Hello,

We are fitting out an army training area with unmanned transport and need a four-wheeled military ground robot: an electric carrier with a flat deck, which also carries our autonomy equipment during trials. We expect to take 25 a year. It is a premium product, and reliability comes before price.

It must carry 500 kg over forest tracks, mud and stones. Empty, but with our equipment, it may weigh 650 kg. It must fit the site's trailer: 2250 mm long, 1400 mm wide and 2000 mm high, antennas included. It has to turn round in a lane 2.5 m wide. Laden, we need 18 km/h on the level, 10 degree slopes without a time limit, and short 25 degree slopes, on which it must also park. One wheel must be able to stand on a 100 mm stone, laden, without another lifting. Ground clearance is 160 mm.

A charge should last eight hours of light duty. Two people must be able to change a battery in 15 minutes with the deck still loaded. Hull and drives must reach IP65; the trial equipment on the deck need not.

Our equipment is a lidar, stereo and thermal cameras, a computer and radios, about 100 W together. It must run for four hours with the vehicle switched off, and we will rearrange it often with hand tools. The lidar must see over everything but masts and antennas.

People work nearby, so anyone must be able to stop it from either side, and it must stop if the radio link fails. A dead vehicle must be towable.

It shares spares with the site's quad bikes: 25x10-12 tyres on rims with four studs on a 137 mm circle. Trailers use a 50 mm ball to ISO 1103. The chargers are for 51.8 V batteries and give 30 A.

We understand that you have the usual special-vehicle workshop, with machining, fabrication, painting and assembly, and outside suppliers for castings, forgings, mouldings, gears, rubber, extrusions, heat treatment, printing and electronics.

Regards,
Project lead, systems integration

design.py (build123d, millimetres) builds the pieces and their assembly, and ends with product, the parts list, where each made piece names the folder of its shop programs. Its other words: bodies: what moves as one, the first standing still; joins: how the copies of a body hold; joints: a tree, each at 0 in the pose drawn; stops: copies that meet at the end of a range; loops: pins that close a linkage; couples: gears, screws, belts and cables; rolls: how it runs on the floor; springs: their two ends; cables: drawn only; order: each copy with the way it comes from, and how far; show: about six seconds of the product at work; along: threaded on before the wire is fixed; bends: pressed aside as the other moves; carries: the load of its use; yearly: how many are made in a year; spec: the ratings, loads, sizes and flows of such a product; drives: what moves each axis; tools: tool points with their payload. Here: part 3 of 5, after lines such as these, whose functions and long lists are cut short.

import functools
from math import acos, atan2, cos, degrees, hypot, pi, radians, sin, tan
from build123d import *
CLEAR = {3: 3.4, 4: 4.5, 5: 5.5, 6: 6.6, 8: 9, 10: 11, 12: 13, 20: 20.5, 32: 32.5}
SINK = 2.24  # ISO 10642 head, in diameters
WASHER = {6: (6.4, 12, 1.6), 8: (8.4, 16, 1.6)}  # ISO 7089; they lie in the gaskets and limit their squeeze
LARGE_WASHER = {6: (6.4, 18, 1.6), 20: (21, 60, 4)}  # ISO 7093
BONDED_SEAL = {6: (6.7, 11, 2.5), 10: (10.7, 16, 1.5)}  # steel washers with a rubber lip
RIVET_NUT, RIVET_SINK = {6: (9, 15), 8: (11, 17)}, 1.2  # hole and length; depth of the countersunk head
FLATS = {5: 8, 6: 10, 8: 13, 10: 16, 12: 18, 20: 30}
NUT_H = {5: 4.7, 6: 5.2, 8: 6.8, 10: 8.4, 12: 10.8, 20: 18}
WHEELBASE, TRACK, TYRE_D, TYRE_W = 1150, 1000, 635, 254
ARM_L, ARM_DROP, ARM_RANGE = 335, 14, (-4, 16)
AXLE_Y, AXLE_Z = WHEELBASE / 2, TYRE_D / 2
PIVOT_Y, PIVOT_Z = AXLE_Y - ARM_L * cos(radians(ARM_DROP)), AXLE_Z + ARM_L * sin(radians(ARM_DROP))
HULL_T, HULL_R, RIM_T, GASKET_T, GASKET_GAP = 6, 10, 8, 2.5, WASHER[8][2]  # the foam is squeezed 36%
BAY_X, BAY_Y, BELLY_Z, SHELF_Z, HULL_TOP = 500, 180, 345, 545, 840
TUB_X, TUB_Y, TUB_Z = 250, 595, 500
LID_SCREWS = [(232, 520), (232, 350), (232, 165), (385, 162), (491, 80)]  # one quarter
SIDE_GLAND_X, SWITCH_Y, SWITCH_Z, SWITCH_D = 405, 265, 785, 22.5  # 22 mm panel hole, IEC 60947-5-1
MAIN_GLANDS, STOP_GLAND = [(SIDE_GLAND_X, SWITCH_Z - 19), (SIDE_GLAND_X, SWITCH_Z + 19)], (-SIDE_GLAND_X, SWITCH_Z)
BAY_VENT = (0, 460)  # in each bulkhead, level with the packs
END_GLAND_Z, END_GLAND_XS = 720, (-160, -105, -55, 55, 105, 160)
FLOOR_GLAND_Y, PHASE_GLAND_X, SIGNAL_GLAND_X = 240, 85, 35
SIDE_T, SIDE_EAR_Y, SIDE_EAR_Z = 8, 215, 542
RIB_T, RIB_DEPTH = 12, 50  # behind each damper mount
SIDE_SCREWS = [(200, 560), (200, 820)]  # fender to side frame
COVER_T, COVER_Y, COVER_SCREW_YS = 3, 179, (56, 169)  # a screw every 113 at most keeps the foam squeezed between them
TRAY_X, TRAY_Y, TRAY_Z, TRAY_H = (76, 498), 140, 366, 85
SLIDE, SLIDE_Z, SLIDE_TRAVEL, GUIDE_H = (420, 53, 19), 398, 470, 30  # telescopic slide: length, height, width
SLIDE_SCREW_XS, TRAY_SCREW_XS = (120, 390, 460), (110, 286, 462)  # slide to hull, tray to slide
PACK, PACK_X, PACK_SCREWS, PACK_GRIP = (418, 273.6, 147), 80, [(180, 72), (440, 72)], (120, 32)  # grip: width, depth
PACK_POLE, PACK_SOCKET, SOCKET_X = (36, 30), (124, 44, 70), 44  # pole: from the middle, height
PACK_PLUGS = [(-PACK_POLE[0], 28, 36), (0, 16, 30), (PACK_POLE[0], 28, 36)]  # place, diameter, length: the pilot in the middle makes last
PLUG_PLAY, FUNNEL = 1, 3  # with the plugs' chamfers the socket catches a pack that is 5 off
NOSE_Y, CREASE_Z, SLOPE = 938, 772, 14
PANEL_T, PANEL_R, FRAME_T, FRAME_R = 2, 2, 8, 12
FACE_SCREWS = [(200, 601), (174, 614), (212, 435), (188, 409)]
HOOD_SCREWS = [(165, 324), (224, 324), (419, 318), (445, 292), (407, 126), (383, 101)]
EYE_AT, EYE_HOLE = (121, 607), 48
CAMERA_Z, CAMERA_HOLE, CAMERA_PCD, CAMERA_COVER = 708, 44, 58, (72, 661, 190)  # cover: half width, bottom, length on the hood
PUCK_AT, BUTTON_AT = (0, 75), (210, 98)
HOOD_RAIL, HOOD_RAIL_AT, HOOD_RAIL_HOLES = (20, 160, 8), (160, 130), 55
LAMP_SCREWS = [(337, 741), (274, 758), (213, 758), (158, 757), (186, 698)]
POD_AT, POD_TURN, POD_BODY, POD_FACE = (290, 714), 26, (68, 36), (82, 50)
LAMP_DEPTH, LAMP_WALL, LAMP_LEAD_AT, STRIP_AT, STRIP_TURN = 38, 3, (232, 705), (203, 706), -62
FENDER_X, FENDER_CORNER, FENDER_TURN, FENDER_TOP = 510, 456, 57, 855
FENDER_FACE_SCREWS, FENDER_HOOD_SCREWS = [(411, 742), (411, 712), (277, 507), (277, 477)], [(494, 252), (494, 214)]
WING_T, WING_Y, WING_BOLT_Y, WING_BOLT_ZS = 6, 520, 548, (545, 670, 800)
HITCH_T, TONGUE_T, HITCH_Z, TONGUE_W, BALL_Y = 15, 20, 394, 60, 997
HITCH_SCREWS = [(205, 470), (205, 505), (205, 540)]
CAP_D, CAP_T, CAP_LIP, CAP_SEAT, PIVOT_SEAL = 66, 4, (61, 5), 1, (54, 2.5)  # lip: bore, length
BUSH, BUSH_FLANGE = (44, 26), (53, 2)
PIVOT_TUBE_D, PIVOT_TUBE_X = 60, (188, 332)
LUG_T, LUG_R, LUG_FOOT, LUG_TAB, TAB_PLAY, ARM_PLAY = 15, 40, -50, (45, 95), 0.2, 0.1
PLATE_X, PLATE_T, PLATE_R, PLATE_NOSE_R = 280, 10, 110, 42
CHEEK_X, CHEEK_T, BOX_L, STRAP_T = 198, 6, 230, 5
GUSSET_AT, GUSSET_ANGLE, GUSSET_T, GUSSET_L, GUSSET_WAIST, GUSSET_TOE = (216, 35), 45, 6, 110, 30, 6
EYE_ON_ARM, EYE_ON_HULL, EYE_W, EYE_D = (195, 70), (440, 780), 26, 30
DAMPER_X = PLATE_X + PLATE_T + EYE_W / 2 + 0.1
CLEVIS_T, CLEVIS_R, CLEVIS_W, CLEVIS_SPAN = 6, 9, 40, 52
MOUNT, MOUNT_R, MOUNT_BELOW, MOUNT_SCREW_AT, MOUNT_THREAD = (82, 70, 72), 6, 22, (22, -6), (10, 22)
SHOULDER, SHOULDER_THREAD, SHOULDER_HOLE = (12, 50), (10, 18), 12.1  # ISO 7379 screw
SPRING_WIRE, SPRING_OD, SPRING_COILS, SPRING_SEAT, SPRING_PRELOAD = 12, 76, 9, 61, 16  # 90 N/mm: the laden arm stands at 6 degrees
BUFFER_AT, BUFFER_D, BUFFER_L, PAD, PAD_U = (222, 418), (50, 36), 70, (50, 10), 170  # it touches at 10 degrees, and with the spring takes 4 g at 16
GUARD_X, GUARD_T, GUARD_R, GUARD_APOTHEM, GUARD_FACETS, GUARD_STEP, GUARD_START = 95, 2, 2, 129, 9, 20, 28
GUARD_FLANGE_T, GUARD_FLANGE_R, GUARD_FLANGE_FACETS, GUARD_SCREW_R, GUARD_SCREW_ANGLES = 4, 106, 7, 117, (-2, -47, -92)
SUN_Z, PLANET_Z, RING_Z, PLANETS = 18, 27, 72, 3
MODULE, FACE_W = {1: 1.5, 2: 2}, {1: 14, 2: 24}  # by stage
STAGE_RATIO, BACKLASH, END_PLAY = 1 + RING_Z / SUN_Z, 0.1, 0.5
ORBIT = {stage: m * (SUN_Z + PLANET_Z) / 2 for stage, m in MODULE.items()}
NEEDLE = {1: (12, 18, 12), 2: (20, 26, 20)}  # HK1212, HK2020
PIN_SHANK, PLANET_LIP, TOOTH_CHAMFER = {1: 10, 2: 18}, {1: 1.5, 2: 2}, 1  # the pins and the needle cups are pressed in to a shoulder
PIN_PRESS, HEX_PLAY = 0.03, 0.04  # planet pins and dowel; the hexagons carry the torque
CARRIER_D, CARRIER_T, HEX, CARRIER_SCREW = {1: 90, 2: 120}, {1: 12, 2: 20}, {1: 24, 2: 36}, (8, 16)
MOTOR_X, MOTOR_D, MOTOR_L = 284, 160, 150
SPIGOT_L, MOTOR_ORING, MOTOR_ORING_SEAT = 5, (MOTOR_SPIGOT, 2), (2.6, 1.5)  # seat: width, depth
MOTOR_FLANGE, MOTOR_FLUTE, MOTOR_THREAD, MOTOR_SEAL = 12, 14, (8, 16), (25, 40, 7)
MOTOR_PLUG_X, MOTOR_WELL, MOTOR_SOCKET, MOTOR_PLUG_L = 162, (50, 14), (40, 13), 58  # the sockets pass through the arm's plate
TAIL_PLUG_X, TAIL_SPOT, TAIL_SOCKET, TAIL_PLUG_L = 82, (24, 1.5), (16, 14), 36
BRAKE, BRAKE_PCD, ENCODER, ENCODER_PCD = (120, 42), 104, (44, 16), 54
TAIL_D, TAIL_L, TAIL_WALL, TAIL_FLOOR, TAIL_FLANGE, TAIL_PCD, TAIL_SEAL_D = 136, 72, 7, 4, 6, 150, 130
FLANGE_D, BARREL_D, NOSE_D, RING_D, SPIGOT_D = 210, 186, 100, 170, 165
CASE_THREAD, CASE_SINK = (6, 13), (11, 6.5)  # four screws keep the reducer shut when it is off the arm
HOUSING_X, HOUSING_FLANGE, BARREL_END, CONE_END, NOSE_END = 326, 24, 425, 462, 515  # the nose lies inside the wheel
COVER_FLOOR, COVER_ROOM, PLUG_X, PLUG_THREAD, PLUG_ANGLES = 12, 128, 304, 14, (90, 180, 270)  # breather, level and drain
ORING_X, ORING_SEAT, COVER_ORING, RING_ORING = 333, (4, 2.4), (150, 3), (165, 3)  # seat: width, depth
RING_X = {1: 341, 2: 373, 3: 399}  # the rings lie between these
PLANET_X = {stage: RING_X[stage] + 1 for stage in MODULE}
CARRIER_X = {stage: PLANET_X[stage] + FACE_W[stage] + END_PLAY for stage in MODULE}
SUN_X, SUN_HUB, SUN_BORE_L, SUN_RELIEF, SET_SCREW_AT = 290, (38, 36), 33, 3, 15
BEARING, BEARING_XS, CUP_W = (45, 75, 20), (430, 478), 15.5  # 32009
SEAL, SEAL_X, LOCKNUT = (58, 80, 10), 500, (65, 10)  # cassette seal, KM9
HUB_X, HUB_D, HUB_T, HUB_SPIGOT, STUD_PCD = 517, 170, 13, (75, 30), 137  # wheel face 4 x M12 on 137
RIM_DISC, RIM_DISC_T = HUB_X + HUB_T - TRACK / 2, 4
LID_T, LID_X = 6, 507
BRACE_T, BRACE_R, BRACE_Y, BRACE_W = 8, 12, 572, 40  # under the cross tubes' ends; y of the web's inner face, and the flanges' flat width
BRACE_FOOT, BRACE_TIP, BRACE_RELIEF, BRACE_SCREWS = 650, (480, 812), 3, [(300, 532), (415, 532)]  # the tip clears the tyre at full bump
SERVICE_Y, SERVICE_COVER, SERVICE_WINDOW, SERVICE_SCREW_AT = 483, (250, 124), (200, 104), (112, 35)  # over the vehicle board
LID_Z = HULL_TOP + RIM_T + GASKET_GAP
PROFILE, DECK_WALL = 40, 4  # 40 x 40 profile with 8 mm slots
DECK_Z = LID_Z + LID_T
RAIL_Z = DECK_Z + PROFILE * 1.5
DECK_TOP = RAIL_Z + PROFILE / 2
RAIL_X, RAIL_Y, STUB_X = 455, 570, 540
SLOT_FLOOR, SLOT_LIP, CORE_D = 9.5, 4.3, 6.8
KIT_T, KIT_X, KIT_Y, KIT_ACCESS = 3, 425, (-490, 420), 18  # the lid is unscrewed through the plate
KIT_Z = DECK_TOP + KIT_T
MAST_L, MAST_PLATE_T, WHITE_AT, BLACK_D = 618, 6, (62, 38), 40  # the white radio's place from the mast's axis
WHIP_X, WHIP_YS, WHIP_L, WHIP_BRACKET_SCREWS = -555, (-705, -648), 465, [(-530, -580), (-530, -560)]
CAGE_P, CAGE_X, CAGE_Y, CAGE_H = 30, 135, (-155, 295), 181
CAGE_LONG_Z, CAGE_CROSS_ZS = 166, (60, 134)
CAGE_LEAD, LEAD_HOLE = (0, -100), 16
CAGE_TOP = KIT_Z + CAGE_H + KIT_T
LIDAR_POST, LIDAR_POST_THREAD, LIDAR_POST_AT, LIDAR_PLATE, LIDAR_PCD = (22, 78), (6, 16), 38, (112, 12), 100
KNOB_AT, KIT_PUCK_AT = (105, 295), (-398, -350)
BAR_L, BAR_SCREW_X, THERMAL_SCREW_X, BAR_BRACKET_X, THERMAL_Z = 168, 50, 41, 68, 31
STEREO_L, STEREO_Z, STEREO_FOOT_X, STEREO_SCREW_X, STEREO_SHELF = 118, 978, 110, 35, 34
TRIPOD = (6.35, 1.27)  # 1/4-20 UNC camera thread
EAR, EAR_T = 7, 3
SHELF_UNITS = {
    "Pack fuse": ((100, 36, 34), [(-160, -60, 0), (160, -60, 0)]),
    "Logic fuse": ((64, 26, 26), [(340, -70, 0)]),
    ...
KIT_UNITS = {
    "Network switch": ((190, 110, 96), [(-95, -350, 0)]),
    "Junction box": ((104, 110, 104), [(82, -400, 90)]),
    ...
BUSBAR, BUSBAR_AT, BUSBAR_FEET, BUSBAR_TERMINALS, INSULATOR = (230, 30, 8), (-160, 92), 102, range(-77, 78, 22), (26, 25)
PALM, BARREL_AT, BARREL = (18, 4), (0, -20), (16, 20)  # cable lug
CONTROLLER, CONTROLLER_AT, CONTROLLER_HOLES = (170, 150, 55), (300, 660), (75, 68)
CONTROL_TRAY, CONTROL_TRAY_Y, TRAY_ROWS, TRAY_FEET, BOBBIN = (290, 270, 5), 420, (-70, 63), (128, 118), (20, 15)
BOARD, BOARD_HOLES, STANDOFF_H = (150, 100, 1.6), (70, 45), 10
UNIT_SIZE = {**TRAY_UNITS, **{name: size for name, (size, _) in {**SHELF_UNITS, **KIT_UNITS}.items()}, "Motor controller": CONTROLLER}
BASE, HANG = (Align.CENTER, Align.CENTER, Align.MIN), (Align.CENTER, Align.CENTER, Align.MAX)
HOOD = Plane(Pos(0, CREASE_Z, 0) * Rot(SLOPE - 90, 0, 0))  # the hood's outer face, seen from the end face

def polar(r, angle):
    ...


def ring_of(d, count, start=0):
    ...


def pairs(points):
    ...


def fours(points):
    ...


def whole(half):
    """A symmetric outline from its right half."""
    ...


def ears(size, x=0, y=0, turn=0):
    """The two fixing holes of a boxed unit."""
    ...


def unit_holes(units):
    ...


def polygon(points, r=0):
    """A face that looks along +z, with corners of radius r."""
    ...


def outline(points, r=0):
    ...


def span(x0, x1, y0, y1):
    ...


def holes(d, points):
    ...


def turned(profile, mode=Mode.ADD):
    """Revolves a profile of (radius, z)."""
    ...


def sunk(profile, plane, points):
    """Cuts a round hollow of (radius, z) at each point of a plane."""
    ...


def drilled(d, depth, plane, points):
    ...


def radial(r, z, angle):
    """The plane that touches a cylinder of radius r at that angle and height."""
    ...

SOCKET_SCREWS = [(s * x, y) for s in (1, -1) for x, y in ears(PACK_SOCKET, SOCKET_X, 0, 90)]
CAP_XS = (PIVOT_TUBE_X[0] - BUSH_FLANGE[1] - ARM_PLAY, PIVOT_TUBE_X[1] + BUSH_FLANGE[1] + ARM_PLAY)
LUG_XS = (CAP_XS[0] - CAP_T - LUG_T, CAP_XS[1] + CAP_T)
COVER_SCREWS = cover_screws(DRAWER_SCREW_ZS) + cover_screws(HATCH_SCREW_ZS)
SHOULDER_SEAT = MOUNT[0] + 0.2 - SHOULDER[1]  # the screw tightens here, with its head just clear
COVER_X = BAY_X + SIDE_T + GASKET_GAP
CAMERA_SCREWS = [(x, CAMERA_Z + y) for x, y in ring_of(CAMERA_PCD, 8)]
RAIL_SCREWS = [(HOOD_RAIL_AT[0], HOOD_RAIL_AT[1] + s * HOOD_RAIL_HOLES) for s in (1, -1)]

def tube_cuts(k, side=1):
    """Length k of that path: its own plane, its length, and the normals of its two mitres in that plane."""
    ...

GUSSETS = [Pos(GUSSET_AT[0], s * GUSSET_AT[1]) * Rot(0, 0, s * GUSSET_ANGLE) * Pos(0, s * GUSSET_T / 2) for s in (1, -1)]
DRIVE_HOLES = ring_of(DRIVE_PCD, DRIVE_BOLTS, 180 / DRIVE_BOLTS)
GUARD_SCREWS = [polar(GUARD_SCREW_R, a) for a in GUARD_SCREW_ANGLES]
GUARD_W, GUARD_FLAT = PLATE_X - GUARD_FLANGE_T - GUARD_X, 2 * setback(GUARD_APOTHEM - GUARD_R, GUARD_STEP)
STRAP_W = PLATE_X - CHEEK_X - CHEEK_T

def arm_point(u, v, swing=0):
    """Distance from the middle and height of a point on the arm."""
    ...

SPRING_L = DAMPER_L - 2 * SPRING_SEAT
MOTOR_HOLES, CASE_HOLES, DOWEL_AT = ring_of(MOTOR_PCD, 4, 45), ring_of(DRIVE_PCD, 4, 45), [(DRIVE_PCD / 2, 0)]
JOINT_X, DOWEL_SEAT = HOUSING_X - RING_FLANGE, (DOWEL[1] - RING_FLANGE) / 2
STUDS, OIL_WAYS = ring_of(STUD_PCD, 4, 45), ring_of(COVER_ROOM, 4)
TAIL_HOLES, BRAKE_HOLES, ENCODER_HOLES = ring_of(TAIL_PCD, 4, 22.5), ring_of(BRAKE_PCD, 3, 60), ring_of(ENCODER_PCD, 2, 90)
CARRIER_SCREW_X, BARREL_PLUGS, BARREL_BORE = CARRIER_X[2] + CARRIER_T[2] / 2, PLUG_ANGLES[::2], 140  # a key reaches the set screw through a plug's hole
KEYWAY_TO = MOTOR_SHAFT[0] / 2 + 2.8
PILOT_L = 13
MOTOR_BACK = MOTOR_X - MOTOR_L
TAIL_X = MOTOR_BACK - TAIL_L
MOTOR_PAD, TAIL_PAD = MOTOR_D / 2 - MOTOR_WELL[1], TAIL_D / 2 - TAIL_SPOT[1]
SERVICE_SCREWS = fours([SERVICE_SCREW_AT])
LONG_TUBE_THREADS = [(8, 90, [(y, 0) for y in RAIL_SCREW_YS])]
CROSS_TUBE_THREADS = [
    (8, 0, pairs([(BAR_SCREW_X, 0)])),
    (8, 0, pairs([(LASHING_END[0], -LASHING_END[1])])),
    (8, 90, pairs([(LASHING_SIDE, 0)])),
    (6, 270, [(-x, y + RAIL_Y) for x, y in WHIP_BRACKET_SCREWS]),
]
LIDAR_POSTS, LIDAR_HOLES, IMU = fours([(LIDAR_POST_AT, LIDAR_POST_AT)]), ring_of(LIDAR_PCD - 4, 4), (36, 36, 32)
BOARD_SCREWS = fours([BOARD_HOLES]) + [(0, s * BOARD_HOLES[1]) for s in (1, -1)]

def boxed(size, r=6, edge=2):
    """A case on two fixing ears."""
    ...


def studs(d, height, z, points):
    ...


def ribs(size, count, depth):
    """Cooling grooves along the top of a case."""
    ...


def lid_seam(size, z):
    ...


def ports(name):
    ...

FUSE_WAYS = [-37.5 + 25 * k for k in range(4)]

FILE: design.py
def make_contactor():
    size = SHELF_UNITS["Contactor"][0]
    with BuildPart() as p:
        boxed(size, 32)
        studs(12, 14, size[2], pairs([(15, 0)]))
    return p.part


def make_fuse_block():
    size = SHELF_UNITS["Fuse block"][0]
    with BuildPart() as p:
        boxed(size)
        studs(12, 10, size[2], [(x, -14) for x in FUSE_WAYS] + [(FUSE_WAYS[-1], 14)])
    return p.part


def make_finned_unit(name):
    with BuildPart() as p:
        boxed(UNIT_SIZE[name])
        ribs(UNIT_SIZE[name], 6, 8)
        ports(name)
    return p.part


def make_lidded_unit(name):
    size = UNIT_SIZE[name]
    with BuildPart() as p:
        boxed(size, 8, 3)
        lid_seam(size, 0.8 * size[2])
        ports(name)
    return p.part


def make_power_box():
    size = KIT_UNITS["Power box"][0]
    with BuildPart() as p:
        boxed(size, 14, 12)
        lid_seam(size, 0.6 * size[2])
        ports("Power box")
        with Locations((60, -size[1] / 2, 34)):
            Box(22, 10, 28)  # the kit's switch
    return p.part


def make_connector_shell():
    length, width, height = size = KIT_UNITS["Connector shell"][0]
    with BuildPart() as p:
        with BuildSketch(Plane.XY.offset(height / 2)):
            with BuildLine():
                Polyline((-length / 2, 12), (-length / 2, 0), (length / 2, 0), (length / 2, 12))
                RadiusArc((length / 2, 12), (length / 2 - 50, height / 2), -90)
                Line((length / 2 - 50, height / 2), (50 - length / 2, height / 2))
                RadiusArc((50 - length / 2, height / 2), (-length / 2, 12), -90)
            make_face()
        revolve(axis=Axis((0, 0, height / 2), (1, 0, 0)))
        with BuildSketch():
            RectangleRounded(length + 4 * EAR, 24, 4)
            holes(CLEAR[5], ears(size))
        extrude(amount=EAR_T)
    return p.part


def make_survey_antenna():
    size = KIT_UNITS["Survey antenna"][0]
    with BuildPart() as p:
        boxed(size, 40, 10)
    return p.part


def make_imu():
    with BuildPart() as p:
        boxed(IMU, 3, 1)
    return p.part


def make_motor_controller():
    length, width, height = CONTROLLER
    with BuildPart() as p:
        with BuildSketch():
            RectangleRounded(length, width, 6)
            holes(CLEAR[6], fours([CONTROLLER_HOLES]))
        extrude(amount=6)
        with BuildSketch():
            RectangleRounded(length, width - 32, 8)
        extrude(amount=height)
        chamfer(p.edges().group_by(Axis.Z)[-1], 4)
        ports("Motor controller")
    return p.part


def make_pack_socket():
    """The pack's plugs slide into its funnels as the drawer shuts."""
    height = TRAY_Z + COVER_T + PACK_POLE[1] - BELLY_Z - HULL_T
    with BuildPart() as p:
        boxed(PACK_SOCKET)
        for x, d, _ in PACK_PLUGS:
            r = (d + PLUG_PLAY) / 2
            sunk([(0, 0), (r + FUNNEL, 0), (r, -2 * FUNNEL), (r, -24), (0, -24)], Plane.XZ.offset(PACK_SOCKET[1] / 2), [(x, height)])
    return p.part


def make_battery_pack():
    """x runs from its plug end; it stands on z = 0. One grip in its front pulls the drawer, and two in its top carry it."""
    (length, width, height), (grip, depth) = PACK, PACK_GRIP
    carry = [(60, height), (60, height - 8), (45, height - 8), (45, height - depth), (95, height - depth), (95, height)]
    with BuildPart() as p:
        with BuildSketch(Plane.YZ):
            outline(whole([(width / 2 - 4, 0), (width / 2 - 4, 42), (width / 2, 50), (width / 2, height)]), 4)  # clear of the tray's screws
        extrude(amount=length)
        with BuildSketch(Plane.XZ):
            outline([(length, 55), (length - depth, 55), (length - depth, 105), (length - 8, 105), (length - 8, 90), (length, 90)])
            outline(carry)
            outline([(length - x, z) for x, z in carry])
        extrude(amount=grip / 2, both=True, mode=Mode.SUBTRACT)
        for y, d, reach in PACK_PLUGS:  # insulating shrouds round the contacts
            shroud = polygon([(0, 0), (d / 2, 0), (d / 2, reach - 4), (d / 2 - 2, reach), (5, reach), (5, 8), (0, 8)])
            revolve(Plane((0, y, PACK_POLE[1]), x_dir=(0, 1, 0), z_dir=(0, 0, 1)) * shroud, Axis((0, y, PACK_POLE[1]), (1, 0, 0)))
        for side in (1, -1):
            for x, z in PACK_SCREWS:
                drilled(6, 12, Plane((x - PACK_X, side * width / 2, z - COVER_T), z_dir=(0, side, 0)), [(0, 0)])
    return p.part


# A slide's three beams: x runs out from the robot's middle, and z from the tray's wall. Each outer beam's lug runs to the end of a slot in the middle one.
SLIDE_X, SLIDE_WEB, SLIDE_RIM, SLIDE_PLAY, STOP_LUG, STOP_Y = (TRAY_X[0], TRAY_X[0] + SLIDE[0]), 7, 4.5, 0.05, (10, 6), 9


def slide_beam(half, z0, z1, rim_z=None):
    """A web from z0 to z1, with rims that reach to rim_z."""
    rims = [(half - SLIDE_RIM, z0), (half - SLIDE_RIM, rim_z), (half, rim_z)] if rim_z else [(half, z0)]
    extrude(Plane.YZ.offset(SLIDE_X[0]) * polygon(whole([*rims, (half, z1)])), SLIDE[0])


def stop_lug(start, y, z0, z1, length=STOP_LUG[0], grow=0, mode=Mode.ADD):
    x, half = SLIDE_X[0] + STOP_LUG[0] + start, STOP_LUG[1] / 2 + grow
    extrude(Plane.XY.offset(z0) * polygon(span(x - grow, x + length + grow, y - half, y + half)), z1 - z0, mode=mode)


def make_slide_track():
    with BuildPart() as p:
        slide_beam(SLIDE[1] / 2, SLIDE[2] - SLIDE_WEB, SLIDE[2], 3)
        stop_lug(SLIDE_TRAVEL / 2, STOP_Y, SLIDE_WEB + 0.5, SLIDE[2])
        drilled(6, SLIDE_WEB, Plane.XY.offset(SLIDE[2]), [(x, 0) for x in SLIDE_SCREW_XS])
    return p.part


def make_slide_middle():
    with BuildPart() as p:
        slide_beam(SLIDE[1] / 2 - SLIDE_RIM - SLIDE_PLAY, SLIDE_WEB + SLIDE_PLAY, SLIDE[2] - SLIDE_WEB - SLIDE_PLAY, 1.5)
        for y in (STOP_Y, -STOP_Y):
            stop_lug(0, y, 0, SLIDE[2], SLIDE_TRAVEL / 2 + STOP_LUG[0], 0.2, Mode.SUBTRACT)
    return p.part


def make_slide_bar():
    with BuildPart() as p:
        slide_beam(SLIDE[1] / 2 - 2 * (SLIDE_RIM + SLIDE_PLAY), 0, SLIDE_WEB)
        stop_lug(0, -STOP_Y, 0, SLIDE[2] - SLIDE_WEB - 0.5)
        extrude(Plane.XY.offset(2) * polygon(span(SLIDE_X[1], SLIDE_X[1] + 11, -10, 10)), 4)  # the lever that frees its locks
        drilled(6, SLIDE_WEB, Plane.XY.offset(SLIDE_WEB), [(x, 0) for x in TRAY_SCREW_XS])
    return p.part


def make_cable_lug():
    (width, t), (d, height) = PALM, BARREL
    with BuildPart() as p:
        with BuildSketch():
            SlotCenterPoint([v / 2 for v in BARREL_AT], (0, 0), width)
            holes(WASHER[8][0], [(0, 0)])
        extrude(amount=t)
        studs(d, height, 0, [BARREL_AT])
        drilled(12.5, height - t, Plane.XY.offset(height), [BARREL_AT])
    return p.part


def spacer(d, height, stud, stud_l, corners=0):
    """A stud below and a thread above: rubber mount, insulator or board standoff."""
    with BuildPart() as p:
        with BuildSketch():
            RegularPolygon(d / 2, corners, major_radius=False) if corners else Circle(d / 2)
        extrude(amount=height)
        Cylinder(stud / 2, stud_l, align=HANG)
        drilled(stud, height - 3, Plane.XY.offset(height), [(0, 0)])
    return p.part


GLAND_L, GLAND_BORE, GLAND_THREAD, GLAND_NUT = 26, {20: 13, 25: 17, 32: 24}, {20: 8, 25: 8, 32: 15}, (41, 7)
GLAND_SEAL, GLAND_SEAL_GAP = (32, 40, 2), 1.6


def make_gland(d):
    bore = GLAND_BORE[d] / 2
    with BuildPart() as p:
        turned([(bore, -GLAND_THREAD[d]), (d / 2, -GLAND_THREAD[d]), (d / 2, GLAND_L - 4), (bore + 1, GLAND_L), (bore, GLAND_L)])
        for z, height in ((0, 4), (8, 12)):
            with BuildSketch(Plane.XY.offset(z)):
                RegularPolygon(d / 2 + 2, 6, major_radius=False)
                holes(2 * bore, [(0, 0)])
            extrude(amount=height)
    return p.part


def make_gland_nut():
    with BuildPart() as p:
        with BuildSketch():
            RegularPolygon(GLAND_NUT[0] / 2, 6, major_radius=False)
            holes(32, [(0, 0)])
        extrude(amount=GLAND_NUT[1])
    return p.part


def make_vent(d):
    """Vent or drain: a capped plug with ports round its side."""
    with BuildPart() as p:
        turned([(0, -HULL_T), (d / 2, -HULL_T), (d / 2, 0), (d / 2 + 3, 0), (d / 2 + 3, 12), (d / 2 + 1, 14), (0, 14)])
        with Locations((0, 0, 7)), PolarLocations(d / 2 + 3, 6):
            Box(4, d / 4, 5, mode=Mode.SUBTRACT)
    return p.part


def make_blanking_plug():
    with BuildPart() as p:
        turned([(0, -8), (10, -8), (10, 0), (12, 0), (12, 3), (11, 4), (0, 4)])
        socket(8, 4, 6)
    return p.part


def make_rivet_nut(d):
    """The fold that setting raises behind the wall is left off."""
    r, length = RIVET_NUT[d][0] / 2 + 0.01, RIVET_NUT[d][1]
    with BuildPart() as p:
        turned([(d / 2 + 0.3, 0), (r + RIVET_SINK - 0.01, 0), (r, 0.01 - RIVET_SINK), (r, -length), (d / 2, -length), (d / 2, -6), (d / 2 + 0.3, -6)])
    return p.part


def make_grommet():
    r = LEAD_HOLE / 2 + 0.3
    with BuildPart() as p:
        turned([(6.5, -WING_T), (r, -WING_T), (r, 0), (10, 0), (10, 2), (7.5, 2), (6.5, 1)])
    return p.part


def make_stop_button():
    with BuildPart() as p:
        turned([(0, -14), (11, -14), (11, 0), (19, 0), (19, 8), (13, 10), (13, 16), (20, 16), (20, 27), (16, 33), (0, 35)])
    return p.part


def make_isolator_knob():
    with BuildPart() as p:
        Cylinder(11, 14, align=HANG)
        with BuildSketch():
            RectangleRounded(66, 66, 8)
        extrude(amount=8)
        Cylinder(24, 16, align=BASE)
        with BuildSketch():
            SlotOverall(58, 14, rotation=90)
        extrude(amount=36)
    return p.part


def make_charge_socket():
    with BuildPart() as p:
        turned([(0, -14), (11, -14), (11, 0), (24, 0), (24, 4), (20, 4), (20, 16), (18, 18), (0, 18)])
    return p.part


SWITCH_BACK_L = 48


def make_switch_back(d):
    """The contact block or body, screwed on from behind the panel."""
    with BuildPart() as p:
        turned([(11, 0), (d / 2, 0), (d / 2, 2 - SWITCH_BACK_L), (d / 2 - 2, -SWITCH_BACK_L), (0, -SWITCH_BACK_L), (0, -16), (11, -16)])
    return p.part


def make_lamp_pod():
    """A twin LED lamp; z = 0 lies on the bezel."""
    depth = 2 * PANEL_T + LAMP_DEPTH - LAMP_WALL
    with BuildPart() as p:
        with BuildSketch():
            RectangleRounded(*POD_BODY, 4)
        extrude(amount=-depth)
        with BuildSketch():
            RectangleRounded(*POD_FACE, 5)
        extrude(amount=4)
        sunk([(0, 0), (15, 0), (5, -9), (0, -9)], Plane.XY.offset(4), pairs([(17, 0)]))
        studs(5, 1.5, 4, fours([(POD_FACE[0] / 2 - 5, POD_FACE[1] / 2 - 4)]))
        drilled(5, 12, Plane((0, 0, -depth), z_dir=(0, 0, -1)), [(0, 0)])
    return p.part


def make_led_strip():
    with BuildPart() as p:
        Box(70, 12, 4, align=BASE)
        studs(6, 2, 4, [(x, 0) for x in (-24, -8, 8, 24)])
    return p.part


CAMERA_L = 50

def make_camera():
    with BuildPart() as p:
        turned([(0, -CAMERA_L), (21, -CAMERA_L), (21, 0), (35, 0), (35, 4), (19, 4), (18, 10), (14, 10), (13, 6), (8, 6), (0, 8)])
        drilled(CLEAR[3], 4, Plane.XY.offset(4), ring_of(CAMERA_PCD, 8))
    return p.part


def make_satellite_puck():
    with BuildPart() as p:
        turned([(0, -20), (6, -20), (6, 0), (25, 0), (25, 8), (20, 15), (10, 18), (0, 18)])
    return p.part


def make_hood_buffer():
    with BuildPart() as p:
        Box(20, 20, 18, align=BASE)
        chamfer(p.edges().group_by(Axis.Z)[-1], 2)
        Cylinder(3, 10, align=HANG)
    return p.part


def make_lifting_eye():
    """DIN 580 M20; the ring stands in the y-z plane."""
    with BuildPart() as p:
        turned([(0, -30), (9, -30), (10, -29), (10, 0), (20, 0), (20, 6), (12, 16), (0, 16)])
        with Locations(Pos(0, 0, 36) * Rot(0, 90, 0)):
            Torus(28, 7.5)
    return p.part


def make_tow_ball():
    """ISO 1103, 50 mm."""
    with BuildPart() as p:
        turned([(0, -48), (9, -48), (10, -47), (10, 0), (26, 0), (26, 10), (14.5, 24), (14.5, 65), (0, 65)])
        with Locations((0, 0, 80)):
            Sphere(25, arc_size2=70)
    return p.part


def make_lashing_stud():
    with BuildPart() as p:
        turned([(0, -16), (4, -16), (4, 0), (7, 0), (7, 3), (0, 3)])
        with BuildSketch(Plane.YZ):
            with Locations((0, 8)):
                Circle(7)
                Circle(3, mode=Mode.SUBTRACT)
        extrude(amount=22, both=True)
    return p.part


def make_end_cap(hollow):
    """A push-in cap: on the profile's core, or in a deck tube."""
    with BuildPart() as p:
        with BuildSketch():
            RectangleRounded(PROFILE, PROFILE, 3)
        extrude(amount=4)
        with BuildSketch():
            Rectangle(*[PROFILE - 2 * DECK_WALL + 0.04] * 2) if hollow else Circle(CORE_D / 2 + 0.02)
        extrude(amount=-5)
    return p.part


def make_slot_nut():
    """z = 0 is the profile's face."""
    with BuildPart() as p:
        with BuildSketch(Plane.YZ):
            outline(whole([(6.5, -9.8), (8, -8), (8, -SLOT_LIP), (3.9, -SLOT_LIP), (3.9, -1)]))
        extrude(amount=9, both=True)
        drilled(6, 12, Plane.XY, [(0, 0)])
    return p.part


BRACKET_T = 4


def make_angle_bracket():
    """Its legs lie on z = 0 and x = 0."""
    with BuildPart() as p:
        with BuildSketch(Plane.XZ):
            outline([(0, 0), (38, 0), (38, BRACKET_T), (BRACKET_T, 38), (0, 38)])
        extrude(amount=14, both=True)
        with Locations((BRACKET_T, 0, BRACKET_T)):
            Box(40, 22, 40, align=(Align.MIN, Align.CENTER, Align.MIN), mode=Mode.SUBTRACT)
        drilled(CLEAR[6], BRACKET_T, Plane.XY.offset(BRACKET_T), [(PROFILE / 2, 0)])
        drilled(CLEAR[6], BRACKET_T, Plane.YZ.offset(BRACKET_T), [(0, PROFILE / 2)])
    return p.part


def make_whip():
    with BuildPart() as p:
        turned([(0, -14), (6, -14), (6, 0), (11, 0), (11, 24), (7, 40), (7, WHIP_L - 3), (5, WHIP_L), (0, WHIP_L)])
    return p.part


RADIO_L = 178


def make_mast_radio():
    """z = 0 is the shoulder of its N-type socket."""
    r = BLACK_D / 2
    with BuildPart() as p:
        turned([(0, 16), (8, 16), (8, 0), (r - 4, 0), (r - 1, -6), (r - 1, -112), (r, -114), (r, -152), (r - 6, -155), (r - 6, 6 - RADIO_L), (6, -RADIO_L), (0, -RADIO_L)])
    return p.part


def make_mast_antenna(r, length):
    with BuildPart() as p:
        turned([(8, 0), (r + 3, 0), (r + 3, 26), (r + 1, 30), (r + 1, length / 2), (r, length / 2 + 6), (r, length - 2), (r - 2, length), (0, length), (0, 18), (8, 18)])
    return p.part


def make_cable_tie():
    """Round the mast, at the origin, and the radio beside it."""
    centre, r, half = -(PROFILE + BLACK_D) / 2, BLACK_D / 2 - 1, PROFILE / 2
    with BuildPart() as p:
        for grow, mode in ((1.2, Mode.ADD), (0, Mode.SUBTRACT)):
            with BuildSketch():
                outline([(half + grow, -half - grow), (half + grow, half + grow), (-half, half + grow), (centre, r + grow), (centre, -r - grow), (-half, -half - grow)])
                with Locations((centre, 0)):
                    Circle(r + grow)
            extrude(amount=7, mode=mode)
    return p.part


def make_stub_antenna():
    with BuildPart() as p:
        turned([(0, -12), (3, -12), (3, 0), (7, 0), (7, 12), (14, 16), (14, 22), (0, 22)])
    return p.part


def make_lidar():
    with BuildPart() as p:
        turned([(0, 0), (42, 0), (42, 32), (36, 32), (36, 62), (42, 62), (42, 84), (0, 84)])
        for z in (10, 68):
            with Locations((0, 0, z)), PolarLocations(42, 24, 7.5):
                Box(9, 4.5, 23, align=BASE, mode=Mode.SUBTRACT)
        with BuildSketch():
            for turn in (0, 90):
                SlotOverall(LIDAR_PCD + 8, 14, rotation=turn)
            holes(CLEAR[4], LIDAR_HOLES)
        extrude(amount=4)
    return p.part


def make_stereo_camera():
    """It stands on y = 0 and looks along z."""
    with BuildPart() as p:
        with BuildSketch():
            with Locations((0, 15)):
                RectangleRounded(175, 30, 12)
        extrude(amount=16, both=True)
        sunk([(0, 0), (11, 0), (7, -3), (0, -3)], Plane.XY.offset(16), pairs([(60, 15)]))
        drilled(TRIPOD[0], 10, Plane.XZ, [(0, 0)])
    return p.part


def make_tripod_screw():
    with BuildPart() as p:
        turned([(0, -12.7), (TRIPOD[0] / 2, -12.7), (TRIPOD[0] / 2, 0), (9, 0), (9, 2), (7, 3.5), (0, 3.5)])
        socket(4, 3.5, 2.5)
    return p.part


def make_thermal_camera():
    with BuildPart() as p:
        turned([(0, -18), (18, -18), (18, 18), (20, 18), (20, 30), (15, 30), (15, 27), (0, 27)])
    return p.part


# ---------------------------------------------------------------- Screws and nuts
BUTTON_HEAD = {3: (5.7, 1.65, 2), 4: (7.6, 2.2, 2.5), 5: (9.5, 2.75, 3), 6: (10.5, 3.3, 4), 8: (14, 4.4, 5)}
CAP_HEAD = {3: (5.5, 2.5), 5: (8.5, 4), 6: (10, 5), 8: (13, 6), 10: (16, 8), 12: (18, 10), 20: (30, 17)}


def socket(flats, z, depth):
    with BuildSketch(Plane.XY.offset(z)) as s:
        RegularPolygon(flats / 2, 6, major_radius=False)
    extrude(s.sketch, -depth, mode=Mode.SUBTRACT)


@functools.cache
def make_screw(standard, d, length):
    shank = [(0, -length), (0.4 * d, -length), (d / 2, 0.1 * d - length)]
    with BuildPart() as p:
        if standard == "ISO4762":
            head, key = CAP_HEAD[d]
            turned([*shank, (d / 2, 0), (head / 2, 0), (head / 2, 0.9 * d), (head / 2 - 0.1 * d, d), (0, d)])
            socket(key, d, 0.55 * d)
        elif standard == "ISO7380":
            head, height, key = BUTTON_HEAD[d]
            turned([*shank, (d / 2, 0), (head / 2, 0), (head / 2, 0.15 * height), (0.4 * head, 0.6 * height), (0.62 * key, height), (0, height)])
            socket(key, height, 0.6 * height)
        elif standard == "ISO10642":
            turned([*shank, (d / 2, (1 - SINK) * d / 2), (SINK * d / 2, 0), (0, 0)])
            socket(BUTTON_HEAD[d][2], 0, 0.44 * d)
        elif standard == "ISO4026":
            turned([*shank, (d / 2, 0), (0, 0)])
            socket(d / 2, 0, 0.45 * d)
        else:
            turned([(0, -length), (0.3, -length), (d / 2, 0.8 * d - length), (d / 2, 0), (0.95 * d, 0), (0.95 * d, 1.4), (0.62 * d, 2.4), (0, 2.4)])
    return p.part


@functools.cache
def make_nut(standard, d):
    with BuildPart() as p:
        with BuildSketch():
            RegularPolygon(FLATS[d] / 2, 6, major_radius=False)
        extrude(amount=d / 2 if standard == "ISO4035" else NUT_H[d])
        if standard == "ISO7040":
            Cylinder(0.47 * FLATS[d], NUT_H[d] + 0.3 * d, align=BASE)
        Cylinder(d / 2, 2 * NUT_H[d], align=BASE, mode=Mode.SUBTRACT)
    return p.part


# ================================================================ Where the copies stand
X, Y, Z = Vector(1, 0, 0), Vector(0, 1, 0), Vector(0, 0, 1)
FLIP = Rot(180, 0, 0)
ENDS = [Location(), Rot(0, 0, 180)]  # rear, front
CORNERS = {"rear right": (0, 1), "rear left": (0, -1), "front left": (1, 1), "front right": (1, -1)}  # its end, and its side as seen from there
NOSES = [end * Plane.XZ.offset(NOSE_Y).location for end in ENDS]
HOODS = [nose * HOOD.location for nose in NOSES]
SIDES = [end * Plane.YZ.location for end in ENDS]  # right, left
TUBS = [end * Rot(0, 0, 180) for end in ENDS]
ARM_U, ARM_V = Vector(0, *polar(-1, ARM_DROP)), Vector(0, *polar(1, 90 + ARM_DROP))


def frame(origin, z, x):
    return Plane(origin, x_dir=x, z_dir=z).location


def spots(frames, points=((0, 0),), z=0, turn=Location()):
    return [f * Pos(x, y, z) * turn for f in frames for x, y in points]


def edgewise(x0, t):
    """In each corner, a plate that stands between x0 and x0 + t from the middle plane."""
    return [ENDS[e] * frame((x0 + t if side > 0 else -x0, 0, 0), -X, -Y) for e, side in CORNERS.values()]


def arm_plates(x0, t, u=0):
    return [f * Pos(PIVOT_Y, PIVOT_Z) * Rot(0, 0, -ARM_DROP) * Pos(u, 0) for f in edgewise(x0, t)]


def outward(x, y, z, up=Z):
    """In each corner, a frame whose z points outward."""
    return [ENDS[e] * frame((side * x, -y, z), X * side, up.cross(X * side)) for e, side in CORNERS.values()]


def on_arm(x, u=0, v=0):
    return outward(x, *arm_point(u, v), ARM_V)


def sided(frames, place):
    return [frames[e] * place(side) for e, side in CORNERS.values()]


DRIVES = [ENDS[e] * frame((0, -AXLE_Y, AXLE_Z), X * side, -ARM_U) for e, side in CORNERS.values()]
LOWER_EYE = arm_point(*EYE_ON_ARM)
DAMPERS = [ENDS[e] * frame((side * DAMPER_X, -LOWER_EYE[0], LOWER_EYE[1]), (0, LOWER_EYE[0] - EYE_ON_HULL[0], EYE_ON_HULL[1] - LOWER_EYE[1]), X)
           for e, side in CORNERS.values()]
MOUNTS = outward(TUB_X, *EYE_ON_HULL)
CONTROLLERS = [f * FLIP * Rot(0, 0, 90 - 90 * side) for f, (_, side) in zip(outward(TUB_X - HULL_T, *CONTROLLER_AT), CORNERS.values())]
SWITCHES = outward(FENDER_X, SWITCH_Y, SWITCH_Z)
SHELF, KIT, CAGE = Pos(0, 0, SHELF_Z + HULL_T), Pos(0, 0, KIT_Z), Pos(0, 0, CAGE_TOP)
TRAYS = [tub * Pos(0, CONTROL_TRAY_Y, TUB_Z + HULL_T + BOBBIN[1]) for tub in TUBS]
BUSBAR_FRAME = SHELF * Pos(*BUSBAR_AT, INSULATOR[1])
BOARD_FRAME = TRAYS[1] * Pos(0, TRAY_ROWS[1], CONTROL_TRAY[2] + STANDOFF_H)
MAST_FOOT = Pos(RAIL_X, -RAIL_Y, DECK_TOP)
MAST_TOP = MAST_FOOT * Pos(0, 0, MAST_L)
BLACK_RADIO = MAST_TOP * Pos(-(PROFILE + BLACK_D) / 2, 0, 6)
FRONT_FACE = RAIL_Y + PROFILE / 2
BRACKETS = [MAST_FOOT * Rot(0, 0, a) * Pos(PROFILE / 2, 0) for a in (90, 180)]
BRACKETS += [frame((s * BAR_BRACKET_X, FRONT_FACE, DECK_TOP - PROFILE), Z, Y) for s in (1, -1)] + [MAST_TOP * Pos(PROFILE / 2, 0) * FLIP]
BRACKET_FEET = [b * Pos(PROFILE / 2, 0) for b in BRACKETS]
BRACKET_BACKS = [b * frame((0, 0, PROFILE / 2), X, Z) for b in BRACKETS]
ALONG_X = Rot(0, 0, 90)
STEREO_PLATE = frame((0, RAIL_Y - PROFILE / 2, RAIL_Z), -Y, X)
STEREO_PLATE_SCREWS = pairs([(STEREO_FOOT_X, 0), (STEREO_SCREW_X, STEREO_Z - RAIL_Z)])
STEREO_HOLDER = frame((0, FRONT_FACE, STEREO_Z), Y, -X)
THERMAL_HOLDER = frame((0, FRONT_FACE + PROFILE / 2, DECK_TOP - PROFILE), Y, -X)
THERMAL_FEET = [Pos(s * THERMAL_SCREW_X, FRONT_FACE + PROFILE / 2, DECK_TOP - PROFILE) for s in (1, -1)]
CROSS_TUBES = [end * frame((0, -RAIL_Y, DECK_Z + PROFILE / 2), -X, -Y) for end in ENDS]
CAGE_FLOOR = SLOT_FLOOR * CAGE_P / PROFILE
CAGE_CROSSES = [(CAGE_Y[0], CAGE_CROSS_ZS[1]), *[(CAGE_Y[1], z) for z in CAGE_CROSS_ZS]]
LONG_TUBES = [end * frame((RAIL_X, 0, DECK_Z + PROFILE / 2), -Y, X) for end in ENDS]
FRAME_BOLTS = spots(outward(TUB_X - HULL_T, WING_BOLT_Y, 0), [(0, z) for z in WING_BOLT_ZS], turn=FLIP)
MOUNT_SCREWS = spots(MOUNTS, pairs([MOUNT_SCREW_AT]), -HULL_T, FLIP)
BULKHEADS = [end * Plane.XZ.offset(BAY_Y).location for end in ENDS]
SLIDES = [end * frame((0, s * TRAY_Y, SLIDE_Z), Y * s, X) for end in ENDS for s in (1, -1)]
SLIDE_SEALS = spots(SLIDES, [(x, 0) for x in SLIDE_SCREW_XS], BAY_Y - TRAY_Y)
PIVOTS = outward(0, PIVOT_Y, PIVOT_Z)
THRUST_CAPS = [f * place for f in PIVOTS for place in (Pos(0, 0, CAP_XS[0]), Pos(0, 0, CAP_XS[1]) * FLIP)]
PIVOT_WASHERS = [f * place for f in PIVOTS for place in (Pos(0, 0, LUG_XS[0]) * FLIP, Pos(0, 0, LUG_XS[1] + LUG_T))]
TERMINALS = spots([BUSBAR_FRAME], [(x, 0) for x in BUSBAR_TERMINALS], BUSBAR[2])
TOP_PLUGS = [PLUG_ANGLES[0 if side > 0 else -1] for _, side in CORNERS.values()]
END_GLANDS = spots([end * Plane.XZ.location for end in ENDS], [(x, END_GLAND_Z) for x in END_GLAND_XS], TUB_Y)
SHARED_GLAND, SPARE_GLANDS = 1, (9, 10)
PHASE_HOLES = sided(ENDS, lambda side: Pos(side * PHASE_GLAND_X, -FLOOR_GLAND_Y, TUB_Z))
SERVICE = Pos(0, SERVICE_Y, DECK_Z)
SQUEEZE = (GASKET_T - GASKET_GAP) / 2  # gaskets are drawn free, pressed from both faces
TRAY_SPOTS = {"Video computer": (0, 0), "Radio": (0, 1), "Safety relay": (1, 0)}  # tub, row


def station(x, points=((0, 0),), turn=Location()):
    return spots(DRIVES, points, x, turn)


def tubes(k, sides=(1, -1)):
    return [nose * tube_cuts(k, side)[0].location for nose in NOSES for side in sides]


def in_tubes(places, threads):
    """Size and frame of each rivet nut."""
    return [(d, tube * radial(PROFILE / 2, 0, side).location * Pos(x, y) * Rot(0, 0, side)) for tube in places for d, side, points in threads for x, y in points]


RIVET_NUTS = in_tubes(LONG_TUBES, LONG_TUBE_THREADS) + in_tubes(CROSS_TUBES, CROSS_TUBE_THREADS)


def unit_places(host, units):
    return {name: [host * Pos(x, y) * Rot(0, 0, turn) for x, y, turn in where] for name, (_, where) in units.items()}


AT = {
    # Hull
    "Belly": [Pos(0, 0, BELLY_Z)],
    "Shelf": [Pos(0, 0, SHELF_Z)],
    "Bulkhead": [end * Plane.XZ.offset(BAY_Y - HULL_T).location for end in ENDS],
    "Side frame": spots(SIDES, z=BAY_X),
    "Tub": spots(TUBS, z=TUB_Z),
    "Tub end": [end * Plane.XZ.offset(TUB_Y - HULL_T).location for end in ENDS],
    "Top rim": [Pos(0, 0, HULL_TOP)],
    "Tub rib": sided(ENDS, lambda side: frame((0, side * RIB_T / 2 - EYE_ON_HULL[0], 0), -Y * side, X * side)),
    "Inner pivot lug": spots(edgewise(LUG_XS[0], LUG_T), [(PIVOT_Y, PIVOT_Z)]),
    "Outer pivot lug": spots(edgewise(LUG_XS[1], LUG_T), [(PIVOT_Y, PIVOT_Z)]),
    "Damper mount": MOUNTS,
    "Mount seal": MOUNT_SCREWS,
    "Mount screw": spots(MOUNT_SCREWS, z=BONDED_SEAL[10][2]),
    "Bump stop": sided(ENDS, lambda side: Pos(side * BUFFER_AT[0], -BUFFER_AT[1], TUB_Z) * FLIP),
    "Buffer nut": sided(ENDS, lambda side: Pos(side * BUFFER_AT[0], -BUFFER_AT[1], TUB_Z + HULL_T)),
    "Drawer guide": spots(SLIDES, z=SLIDE[2]),
    "Bay vent": spots(BULKHEADS, [BAY_VENT]),
    "Bay drain": [Pos(0, 0, BELLY_Z) * FLIP],
    "Pack socket": spots(ENDS, [(SOCKET_X, 0)], BELLY_Z + HULL_T, Rot(0, 0, 90)),
    "Socket screw": spots([Location()], SOCKET_SCREWS, BELLY_Z + HULL_T + EAR_T),
    "Slide track": SLIDES,
    "Slide middle": SLIDES,
    "Slide bar": SLIDES,
    "Slide seal": SLIDE_SEALS,
    "Slide screw": spots(SLIDE_SEALS, z=BONDED_SEAL[6][2]),
    "Drawer screw": spots(SLIDES, [(x, 0) for x in TRAY_SCREW_XS], -COVER_T, FLIP),
    "Drawer tray": spots(ENDS, z=TRAY_Z),
    "Drawer front": spots(SIDES, z=COVER_X),
    "Battery pack": spots(ENDS, [(PACK_X, 0)], TRAY_Z + COVER_T),
    "Pack screw": [end * frame((x, s * TRAY_Y, TRAY_Z + z), Y * s, X) for end in ENDS for x, z in PACK_SCREWS for s in (1, -1)],
    "Side gasket": spots(SIDES, z=BAY_X + SIDE_T - SQUEEZE),
    "Hatch": spots(SIDES, z=COVER_X),
    "Cover washer": spots(SIDES, COVER_SCREWS, BAY_X + SIDE_T),
    "Cover screw": spots(SIDES, COVER_SCREWS, COVER_X + COVER_T),
    # Ends
    "End frame": NOSES,
    "Inner wing": edgewise(TUB_X, WING_T),
    "Frame seal": FRAME_BOLTS,
    "Frame bolt": spots(FRAME_BOLTS, z=BONDED_SEAL[10][2]),
    "Frame nut": [f * Pos(0, 0, -HULL_T - WING_T - (BRACE_T if k % 3 else 0)) * FLIP for k, f in enumerate(FRAME_BOLTS)],  # the upper two hold a brace as well
    "Right deck brace": [end * Plane.XZ.offset(BRACE_Y).location for end in ENDS],
    "Left deck brace": [end * Plane.XZ.offset(BRACE_Y).location for end in ENDS],
    "Bottom tube": tubes(0, [1]),
    "Upright tube": tubes(1),
    "Lamp tube": tubes(2),
    "Right corner tube": tubes(3, [1]),
    "Left corner tube": tubes(3, [-1]),
    "Right hood tube": tubes(4, [1]),
    "Left hood tube": tubes(4, [-1]),
    "Top tube": tubes(5),
    "End panel": NOSES,
    "Right fender": NOSES,
    "Left fender": NOSES,
    "Panel screw": spots(NOSES, pairs(FACE_SCREWS + FENDER_FACE_SCREWS)) + spots(HOODS, pairs(HOOD_SCREWS + FENDER_HOOD_SCREWS))
    + spots(SIDES, pairs(SIDE_SCREWS), FENDER_X),
    "Lamp bezel": sided(NOSES, lambda side: Location() if side > 0 else Pos(0, 0, PANEL_T) * Rot(0, 180, 0)),
    "Red lens": [NOSES[0] * Pos(0, 0, 1 - PANEL_T), NOSES[0] * Pos(0, 0, PANEL_T + 1) * Rot(0, 180, 0)],
    "Green lens": [NOSES[1] * Pos(0, 0, 1 - PANEL_T), NOSES[1] * Pos(0, 0, PANEL_T + 1) * Rot(0, 180, 0)],
    "Right lamp housing": spots(NOSES, z=-PANEL_T),
    "Left lamp housing": spots(NOSES, z=-PANEL_T),
    "Lamp screw": spots(NOSES, pairs(LAMP_SCREWS), PANEL_T),
    "Lamp pod": sided(NOSES, lambda side: Pos(side * POD_AT[0], POD_AT[1], PANEL_T) * Rot(0, 0, side * POD_TURN)),
    "Pod screw": spots(NOSES, pairs([POD_AT]), -PANEL_T - LAMP_DEPTH, FLIP),
    "LED strip": sided(NOSES, lambda side: Pos(side * STRIP_AT[0], STRIP_AT[1], LAMP_WALL - PANEL_T - LAMP_DEPTH) * Rot(0, 0, side * STRIP_TURN)),
    "Camera cover": NOSES,
    "Camera": spots(NOSES, [(0, CAMERA_Z)], PANEL_T),
    "Camera screw": spots(NOSES, CAMERA_SCREWS, PANEL_T + 4),
    "Satellite puck": spots(HOODS, [PUCK_AT], PANEL_T) + spots([KIT], [KIT_PUCK_AT]),
    "Antenna nut": spots(HOODS, [PUCK_AT], -PANEL_T - FRAME_T, FLIP) + spots([KIT], [KIT_PUCK_AT], -KIT_T, FLIP) + [Pos(WHIP_X, y, LID_Z) * FLIP for y in WHIP_YS],
    "Hood rail": spots(HOODS, pairs([HOOD_RAIL_AT])),
    "Hood rail screw": spots(HOODS, pairs(RAIL_SCREWS), HOOD_RAIL[2]),
    "Hood buffer": spots(HOODS, pairs([BUTTON_AT])),
    "Hood trim": spots(HOODS, z=-PANEL_T),
    "Lifting eye": spots(NOSES, pairs([EYE_AT]), -PANEL_T),
    "Eye nut": spots(NOSES, pairs([EYE_AT]), -PANEL_T - FRAME_T, FLIP),
    "Hitch plate": spots(NOSES[:1], z=-PANEL_T - FRAME_T - HITCH_T),
    "Hitch tongue": [frame((0, PANEL_T + FRAME_T - NOSE_Y, HITCH_Z), Z, -X)],
    "Hitch screw": spots(NOSES[:1], pairs(HITCH_SCREWS), -PANEL_T),
    "Tow ball": [Pos(0, -BALL_Y, HITCH_Z + TONGUE_T)],
    "Ball nut": [Pos(0, -BALL_Y, HITCH_Z) * FLIP],
    "Isolator knob": SWITCHES[:1],
    "Isolator body": spots(SWITCHES[:1], z=-PANEL_T),
    "Charge socket": SWITCHES[2:3],
    "Socket back": spots(SWITCHES[2:3], z=-PANEL_T),
    "Stop button": SWITCHES[1::2],
    "Stop contacts": spots(SWITCHES[1::2], z=-PANEL_T),
    # Swing arms
    "Pivot tube": on_arm(PIVOT_TUBE_X[0]),
    "Drive plate": arm_plates(PLATE_X, PLATE_T),
    "Arm cheek": arm_plates(CHEEK_X, CHEEK_T),
    "Arm strap": [f * Pos(0, v, STRAP_W / 2) * Rot(-90, 0, 0) for f in arm_plates(CHEEK_X + CHEEK_T, STRAP_W) for v in (PIVOT_TUBE_D / 2, -PIVOT_TUBE_D / 2 - STRAP_T)],
    "Arm web": [f * Pos(BOX_L - 14, 0, STRAP_W / 2) * Rot(0, 90, 0) for f in arm_plates(CHEEK_X + CHEEK_T, STRAP_W)],
    "Arm gusset": [f * place * Pos(0, side * GUSSET_T / 2) * Rot(side * 90, 0, 0) for f, (_, side) in zip(arm_plates(PLATE_X, 0), CORNERS.values()) for place in GUSSETS],
    "Buffer pad": [f * Pos(PAD_U, PIVOT_TUBE_D / 2 + STRAP_T, PAD[0] / 2) * Rot(-90, 0, 0) for f in arm_plates(CHEEK_X + CHEEK_T, PAD[0])],
    "Damper lug": on_arm(DAMPER_X + EYE_W / 2 + 0.1, *EYE_ON_ARM),
    "Pivot bush": [f for inner, outer in zip(*map(on_arm, PIVOT_TUBE_X)) for f in (inner * FLIP, outer)],
    "Pivot pin": spots(PIVOTS, z=CAP_XS[0] - CAP_SEAT),
    "Thrust cap": THRUST_CAPS,
    "Pivot seal": spots(THRUST_CAPS, z=(BUSH_FLANGE[1] + ARM_PLAY) / 2),
    "Pivot washer": PIVOT_WASHERS,
    "Pivot bolt": spots(PIVOT_WASHERS[1::2], z=LARGE_WASHER[20][2]),
    "Pivot nut": spots(PIVOT_WASHERS[::2], z=LARGE_WASHER[20][2]),
    "Guard": arm_plates(GUARD_X, GUARD_W, ARM_L),
    "Guard flange": arm_plates(PLATE_X - GUARD_FLANGE_T, GUARD_FLANGE_T, ARM_L),
    "Guard screw": [f * FLIP for row in zip(*[on_arm(PLATE_X - GUARD_FLANGE_T, ARM_L + u, v) for u, v in GUARD_SCREWS]) for f in row],
    "Damper body": DAMPERS,
    "Damper rod": DAMPERS,
    "Spring": spots(DAMPERS, z=SPRING_SEAT),
    "Spring collar": spots(DAMPERS, z=SPRING_SEAT + SPRING_L),
    "Upper damper bolt": spots(MOUNTS, z=SHOULDER_SEAT + SHOULDER[1]),
    "Lower damper bolt": on_arm(DAMPER_X + EYE_W / 2 + 0.1 + CLEVIS_T, *EYE_ON_ARM),
    "Damper nut": spots(on_arm(PLATE_X, *EYE_ON_ARM), turn=FLIP),
    # Drives and wheels
    "Input cover": station(MOTOR_X),
    "Reducer housing": station(HOUSING_X),
    "Cover O-ring": station(ORING_X),
    "Ring O-ring": station(ORING_X),
    "Oil plug": [f * radial(d / 2 - 0.5, x, a).location for f, top in zip(DRIVES, TOP_PLUGS)
                 for d, x, angles in ((FLANGE_D, PLUG_X, [a for a in PLUG_ANGLES if a != top]), (BARREL_D, CARRIER_SCREW_X, BARREL_PLUGS)) for a in angles],
    "Breather": [f * radial(FLANGE_D / 2, PLUG_X, top).location for f, top in zip(DRIVES, TOP_PLUGS)],
    "Case screw": station(PLATE_X + PLATE_T + CASE_SINK[1], CASE_HOLES, FLIP),
    "Carrier set screw": [f * radial((HEX[2] - HEX_PLAY) / 2 + 12, CARRIER_SCREW_X, BARREL_PLUGS[0]).location for f in DRIVES],
    "Drive bolt": station(PLATE_X, DRIVE_HOLES, FLIP),
    "Ring dowel": station(JOINT_X - DOWEL_SEAT, DOWEL_AT),
    "First ring": station(RING_X[1]),
    "Second ring": station(JOINT_X),
    "First sun": station(SUN_X),
    "Sun set screw": [f * radial(KEYWAY_TO - 0.3 + 5, SUN_X + SET_SCREW_AT, 0).location for f in DRIVES],
    "Second sun": station(CARRIER_X[1]),
    "First carrier": station(CARRIER_X[1]),
    "Second carrier": station(CARRIER_X[2]),
    **{f"{word} {part}": [f * Rot(0, 0, 360 * k / PLANETS) * Pos(ORBIT[stage], 0, PLANET_X[stage] + shift) for f in DRIVES for k in range(PLANETS)]
       for stage, word in ((1, "First"), (2, "Second"))
       for part, shift in (("planet", 0), ("planet pin", -END_PLAY), ("needle bearing", FACE_W[stage] - PLANET_LIP[stage] - NEEDLE[stage][2]))},
    "Pilot bearing": station(CARRIER_X[2] + PILOT_L - NEEDLE[1][2]),
    "Output shaft": station(CARRIER_X[2]),
    **{part: [f * place for f in DRIVES for place in (Pos(0, 0, BEARING_XS[0]), Pos(0, 0, BEARING_XS[1] + BEARING[2]) * FLIP)] for part in ("Bearing cone", "Bearing cup")},
    "Locknut": station(BEARING_XS[0] - LOCKNUT[1]),
    "Hub seal": station(SEAL_X),
    "Wheel stud": station(HUB_X, STUDS),
    "Motor stator": station(MOTOR_X),
    "Motor rotor": station(MOTOR_X),
    "Motor O-ring": station(MOTOR_X + MOTOR_ORING_SEAT[1] / 2),
    "Motor seal": station(MOTOR_X + SPIGOT_L, turn=FLIP),
    "Motor screw": station(MOTOR_X - MOTOR_FLANGE, MOTOR_HOLES, FLIP),
    "Brake body": station(MOTOR_BACK),
    "Brake disc": station(MOTOR_BACK),
    "Brake screw": station(MOTOR_BACK - BRAKE[1], BRAKE_HOLES, FLIP),
    "Encoder body": station(MOTOR_BACK - BRAKE[1]),
    "Encoder ring": station(MOTOR_BACK - BRAKE[1]),
    "Encoder screw": station(MOTOR_BACK - BRAKE[1] - 2, ENCODER_HOLES, FLIP),
    "Tail cover": station(TAIL_X),
    "Tail gasket": station(MOTOR_BACK - GASKET_GAP - SQUEEZE),
    "Tail screw": station(MOTOR_BACK - TAIL_FLANGE, TAIL_HOLES, FLIP),
    "Motor plug": [f * radial(MOTOR_PAD + MOTOR_SOCKET[1], MOTOR_PLUG_X, 0).location for f in DRIVES],
    "Tail socket": [f * radial(TAIL_PAD, TAIL_PLUG_X, 0).location for f in DRIVES],
    "Tail plug": [f * radial(TAIL_PAD + TAIL_SOCKET[1], TAIL_PLUG_X, 0).location for f in DRIVES],
    "Rim": station(TRACK / 2),
    "Tyre": [f * Rot(0, 0, 90) for f in outward(TRACK / 2, AXLE_Y, AXLE_Z, -Z)],

    "Wheel nut": station(HUB_X + HUB_T + RIM_DISC_T, STUDS),
    # Electrics in the hull
    **unit_places(SHELF, SHELF_UNITS),
    **{name: [TRAYS[tub] * Pos(0, TRAY_ROWS[row], CONTROL_TRAY[2])] for name, (tub, row) in TRAY_SPOTS.items()},
    "Shelf screw": spots([SHELF], unit_holes(SHELF_UNITS), EAR_T),
    "Insulator": spots([BUSBAR_FRAME], pairs([(BUSBAR_FEET, 0)]), -INSULATOR[1]),
    "Busbar": [BUSBAR_FRAME],
    "Busbar screw": spots([BUSBAR_FRAME], pairs([(BUSBAR_FEET, 0)]), BUSBAR[2]),
    "Cable lug": TERMINALS,
    "Terminal washer": spots(TERMINALS, z=PALM[1]),
    "Terminal screw": spots(TERMINALS, z=PALM[1] + WASHER[8][2]),
    "Motor controller": CONTROLLERS,
    "Controller screw": spots(CONTROLLERS, fours([CONTROLLER_HOLES]), 6),
    "Control tray": TRAYS,
    "Rubber mount": spots(TRAYS, fours([TRAY_FEET]), -BOBBIN[1]),
    "Tray screw": spots(TRAYS, fours([TRAY_FEET]), CONTROL_TRAY[2]),
    "Vehicle board": [BOARD_FRAME],
    "Standoff": spots([BOARD_FRAME], BOARD_SCREWS, -STANDOFF_H),
    "Board screw": spots([BOARD_FRAME], BOARD_SCREWS, BOARD[2]),
    "Phase gland": spots(PHASE_HOLES, z=-GLAND_SEAL_GAP, turn=FLIP),
    "Gland seal": spots(PHASE_HOLES, z=-(GLAND_SEAL[2] + GLAND_SEAL_GAP) / 2),
    "Gland nut": spots(PHASE_HOLES, z=HULL_T),
    "Signal gland": sided(ENDS, lambda side: Pos(side * SIGNAL_GLAND_X, -FLOOR_GLAND_Y, TUB_Z) * FLIP),
    "Side gland": spots(BULKHEADS, [STOP_GLAND]),
    "Main gland": spots(BULKHEADS[:1], MAIN_GLANDS) + spots(BULKHEADS[1:], MAIN_GLANDS[1:]),
    "Charge gland": spots(BULKHEADS[1:], MAIN_GLANDS[:1]),
    "End gland": [f for k, f in enumerate(END_GLANDS) if k not in (SHARED_GLAND, *SPARE_GLANDS)],
    "Shared gland": [END_GLANDS[SHARED_GLAND]],
    "Blanking plug": [END_GLANDS[k] for k in SPARE_GLANDS],
    # Deck
    "Lid gasket": [Pos(0, 0, HULL_TOP + RIM_T - SQUEEZE)],
    "Lid": [Pos(0, 0, LID_Z)],
    "Lid washer": spots([Location()], fours(LID_SCREWS), HULL_TOP + RIM_T),
    "Lid screw": spots([Location()], fours(LID_SCREWS), DECK_Z),
    "Brace screw": spots([Location()], fours(BRACE_SCREWS), DECK_Z),
    "Service gasket": spots([SERVICE], z=-SQUEEZE),
    "Service washer": spots([SERVICE], SERVICE_SCREWS),
    "Service cover": spots([SERVICE], z=GASKET_GAP),
    "Service screw": spots([SERVICE], SERVICE_SCREWS, GASKET_GAP + LID_T),
    "Long deck tube": LONG_TUBES,
    "Cross deck tube": CROSS_TUBES,
    "Tube cap": outward(STUB_X, RAIL_Y, DECK_Z + PROFILE / 2),
    "Large rivet nut": [f for d, f in RIVET_NUTS if d == 8],
